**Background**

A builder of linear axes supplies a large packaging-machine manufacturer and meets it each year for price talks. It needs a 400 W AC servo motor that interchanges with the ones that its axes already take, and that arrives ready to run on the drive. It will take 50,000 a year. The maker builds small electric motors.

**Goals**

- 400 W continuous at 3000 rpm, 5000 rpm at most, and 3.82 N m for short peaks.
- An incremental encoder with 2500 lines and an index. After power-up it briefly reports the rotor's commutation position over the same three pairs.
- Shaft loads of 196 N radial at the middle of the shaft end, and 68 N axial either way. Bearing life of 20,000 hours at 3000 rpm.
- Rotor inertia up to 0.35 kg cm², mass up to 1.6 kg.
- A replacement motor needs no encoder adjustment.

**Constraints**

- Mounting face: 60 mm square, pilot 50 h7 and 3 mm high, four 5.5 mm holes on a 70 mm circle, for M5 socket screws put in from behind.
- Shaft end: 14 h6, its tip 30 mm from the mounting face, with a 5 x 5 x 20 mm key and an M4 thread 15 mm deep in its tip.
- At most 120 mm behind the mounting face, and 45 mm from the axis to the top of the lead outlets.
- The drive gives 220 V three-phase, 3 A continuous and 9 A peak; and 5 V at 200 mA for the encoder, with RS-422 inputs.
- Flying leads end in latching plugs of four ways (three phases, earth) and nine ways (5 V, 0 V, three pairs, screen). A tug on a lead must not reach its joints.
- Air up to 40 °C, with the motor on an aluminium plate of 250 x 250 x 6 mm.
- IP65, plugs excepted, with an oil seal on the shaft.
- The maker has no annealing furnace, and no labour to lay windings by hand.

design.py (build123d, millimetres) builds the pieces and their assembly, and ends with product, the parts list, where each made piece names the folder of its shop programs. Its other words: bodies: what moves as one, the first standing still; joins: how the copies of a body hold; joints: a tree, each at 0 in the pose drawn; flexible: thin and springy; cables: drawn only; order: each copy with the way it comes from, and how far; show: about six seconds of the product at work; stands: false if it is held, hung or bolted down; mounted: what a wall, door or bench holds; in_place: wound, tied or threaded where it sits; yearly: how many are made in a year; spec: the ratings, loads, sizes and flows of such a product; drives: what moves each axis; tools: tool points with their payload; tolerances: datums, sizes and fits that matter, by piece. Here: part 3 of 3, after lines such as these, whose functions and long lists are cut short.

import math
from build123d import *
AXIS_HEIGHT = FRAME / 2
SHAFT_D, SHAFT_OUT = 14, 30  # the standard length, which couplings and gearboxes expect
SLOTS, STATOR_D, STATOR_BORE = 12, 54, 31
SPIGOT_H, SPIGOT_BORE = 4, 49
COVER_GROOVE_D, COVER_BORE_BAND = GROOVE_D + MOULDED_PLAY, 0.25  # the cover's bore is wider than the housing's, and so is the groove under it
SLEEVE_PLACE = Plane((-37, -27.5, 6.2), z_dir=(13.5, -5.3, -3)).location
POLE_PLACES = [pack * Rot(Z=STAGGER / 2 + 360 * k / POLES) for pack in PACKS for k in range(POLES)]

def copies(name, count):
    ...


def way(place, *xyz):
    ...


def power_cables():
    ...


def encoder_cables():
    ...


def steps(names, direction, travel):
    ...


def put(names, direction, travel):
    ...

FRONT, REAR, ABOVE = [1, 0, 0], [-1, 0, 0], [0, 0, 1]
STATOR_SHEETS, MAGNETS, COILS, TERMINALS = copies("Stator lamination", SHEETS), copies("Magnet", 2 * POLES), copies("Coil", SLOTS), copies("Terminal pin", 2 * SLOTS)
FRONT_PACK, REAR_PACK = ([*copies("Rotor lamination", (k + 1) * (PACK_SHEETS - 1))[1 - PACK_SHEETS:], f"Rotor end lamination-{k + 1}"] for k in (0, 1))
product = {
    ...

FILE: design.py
    # Supply rails, both from the separate drive, which also holds the fuses, the current limit, the overload trip and the stop circuit (safe torque off):
    #   220 V three-phase, 2.6 A rated, 7.8 A peak: power plug, 4 x 0.5 mm2 lead, connection ring, twelve coils in star
    #     (red U, white V, black W); the green core earths the housing through the lug under the power cap
    #   5 V, 150 mA: encoder plug, screened lead of four pairs, board plug, encoder board, emitter, and the detector by its flexible tail;
    #     A, B and Z return as RS-422 pairs; after each power-up or dip they float for 0.3 s, and then carry U, V and W for 25 ms
    "cables": power_cables() + encoder_cables(),
    "order": [
        {"put": ["Housing-1"]},
        {"group": "stator", "steps": [
            {"put": STATOR_SHEETS[:1]}, *steps(STATOR_SHEETS[1:], REAR, 5),
            put(copies("Slot liner", SLOTS), REAR, 46), put(["Front insulator-1"], FRONT, 10), put(["End insulator-1"], REAR, 10),
            put(TERMINALS, REAR, 5), {"put": COILS, "in_place": "wound"}, put(["Connection ring-1"], REAR, 10)]},
        put(["@stator"], REAR, 70),
        put(["Power gasket-1"], ABOVE, 15),  # the three phase cores are passed through it and soldered into the ring, before the resin
        {"put": ["Potting-1"], "in_place": "poured"},
        {"group": "shield", "steps": [{"put": ["Rear shield-1"]}, put(["O-ring-1"], FRONT, 10), put(["O-ring-2"], REAR, 10), put(["Wave washer-1"], FRONT, 15)]},
        put(["@shield"], REAR, 25),
        put(copies("Shield screw", 4), REAR, 20),
        {"group": "rotor", "steps": [
            {"put": ["Shaft-1"]}, put(["Balance ring-1"], REAR, 75),
            # Each pack leaves the die interlocked, and is pressed on in one stroke
            {"group": "front pack", "steps": [{"put": FRONT_PACK[:1]}, *steps(FRONT_PACK[1:], FRONT, 3)]}, put(["@front pack"], REAR, 75),
            {"group": "rear pack", "steps": [{"put": REAR_PACK[:1]}, *steps(REAR_PACK[1:], REAR, 3)]}, put(["@rear pack"], REAR, 55),
            put(["Balance ring-2"], REAR, 30),
            *[put([name], way(place, 0, 1, 0), 10) for name, place in zip(MAGNETS, POLE_PLACES)],
            *[{"put": [name], "in_place": "wound"} for name in copies("Rotor wrap", 2)],
            put(["Front bearing inner-1", "Front bearing outer-1"], FRONT, 50), put(["Circlip-1"], FRONT, 40),
            put(["Rear bearing inner-1", "Rear bearing outer-1"], REAR, 25)]},
        # The magnetised rotor is held at both ends: by its drive end, and by a guide rod in its tail's thread that runs through the shield
        put(["@rotor"], FRONT, 100),
        put(["Retainer O-ring-1"], FRONT, 40),
        {"group": "retainer", "steps": [{"put": ["Bearing retainer-1"]}, put(["Oil seal-1"], FRONT, 10)]},
        put(["@retainer"], FRONT, 40),
        *steps(["Earth lug-1", "Spring washer-1", "Earth screw-1", "Power ferrule-1", "Power grommet-1", "Power cap-1"], ABOVE, 15),
        put(copies("Sealing washer", 2), ABOVE, 15),
        put(copies("Power cap screw", 2), ABOVE, 15),
        {"group": "encoder", "steps": [
            {"put": ["Encoder body-1"]},
            *[put([f"Encoder bearing inner-{k}", f"Encoder bearing outer-{k}"], FRONT, 12) for k in (1, 2)],
            put(["Encoder hub-1"], REAR, 15), put(["Hub collar-1"], FRONT, 5),
            *steps(["Detector-1", "Code disc-1", "Disc spacer-1", "Push ring-1", "Emitter holder-1"], REAR, 10),
            {"group": "board", "steps": [{"put": ["Encoder board-1"]}, put(["Tail socket-1", "Board socket-1"], REAR, 5)]},
            put(["@board"], REAR, 10), put(copies("Board screw", 2), REAR, 15), put(["Emitter-1"], REAR, 10),
            put(["Tether-1"], FRONT, 12), put(copies("Tether screw", 2), FRONT, 12)]},
        put(["@encoder"], REAR, 20),
        put(copies("Foot screw", 2), REAR, 25),
        put(["Board plug-1"], ABOVE, 8),
        # Phasing: direct current holds the rotor on a pole; the hub is turned by its hexagon until the index and U's edge come, and is held there while its screw is tightened
        put(["Hub screw-1"], REAR, 20),
        put(["Rear cover-1"], REAR, 30),
        put(copies("Cover screw", 4), REAR, 30),
        *steps(["Encoder gasket-1", "Encoder ferrule-1", "Encoder grommet-1", "Encoder cap-1"], ABOVE, 15),
        put(copies("Encoder cap screw", 2), ABOVE, 15),
        put(["Key-1"], ABOVE, 10),
        put(["Sleeve-1"], way(SLEEVE_PLACE, 0, 0, 1), 20),
        put(["Power plug-1", "Encoder plug-1"], FRONT, 20),
        {"put": copies("Cable tie", 2), "in_place": "tied"},
    ],
    "show": [{"move": {"shaft": 90}, "seconds": 1}, {"move": {"shaft": -180}, "seconds": 1.5}, {"move": {"shaft": 1080}, "seconds": 2.5, "steady": True}, {"move": {"shaft": 720}, "seconds": 1}],
    # The cover's bore seals on an O-ring, and is held closer than a moulding's general tolerance
    "tolerances": {"Rear cover": {"features": [{"at": [0, 0, -SPIGOT_H / 2], "size": [-COVER_BORE_BAND / 2, COVER_BORE_BAND / 2]}]}},
    "stands": False,
    "mounted": ["Housing-1"],
    "spec": {"grams": 1400, "volts": 220, "watts": 400, "ip": 65, "mates": [["Housing-1", "PCD 70"], ["Shaft-1", "M4"]],
             "loads": [{"on": "Shaft-1", "newtons": 196, "way": [0, 0, -1], "at": [SHAFT_OUT / 2, 0, AXIS_HEIGHT]},
                       {"on": "Shaft-1", "newtons": 68, "way": [-1, 0, 0], "at": [SHAFT_OUT, 0, AXIS_HEIGHT]},
                       {"joint": "shaft", "newton_metres": 3.82}]},
}
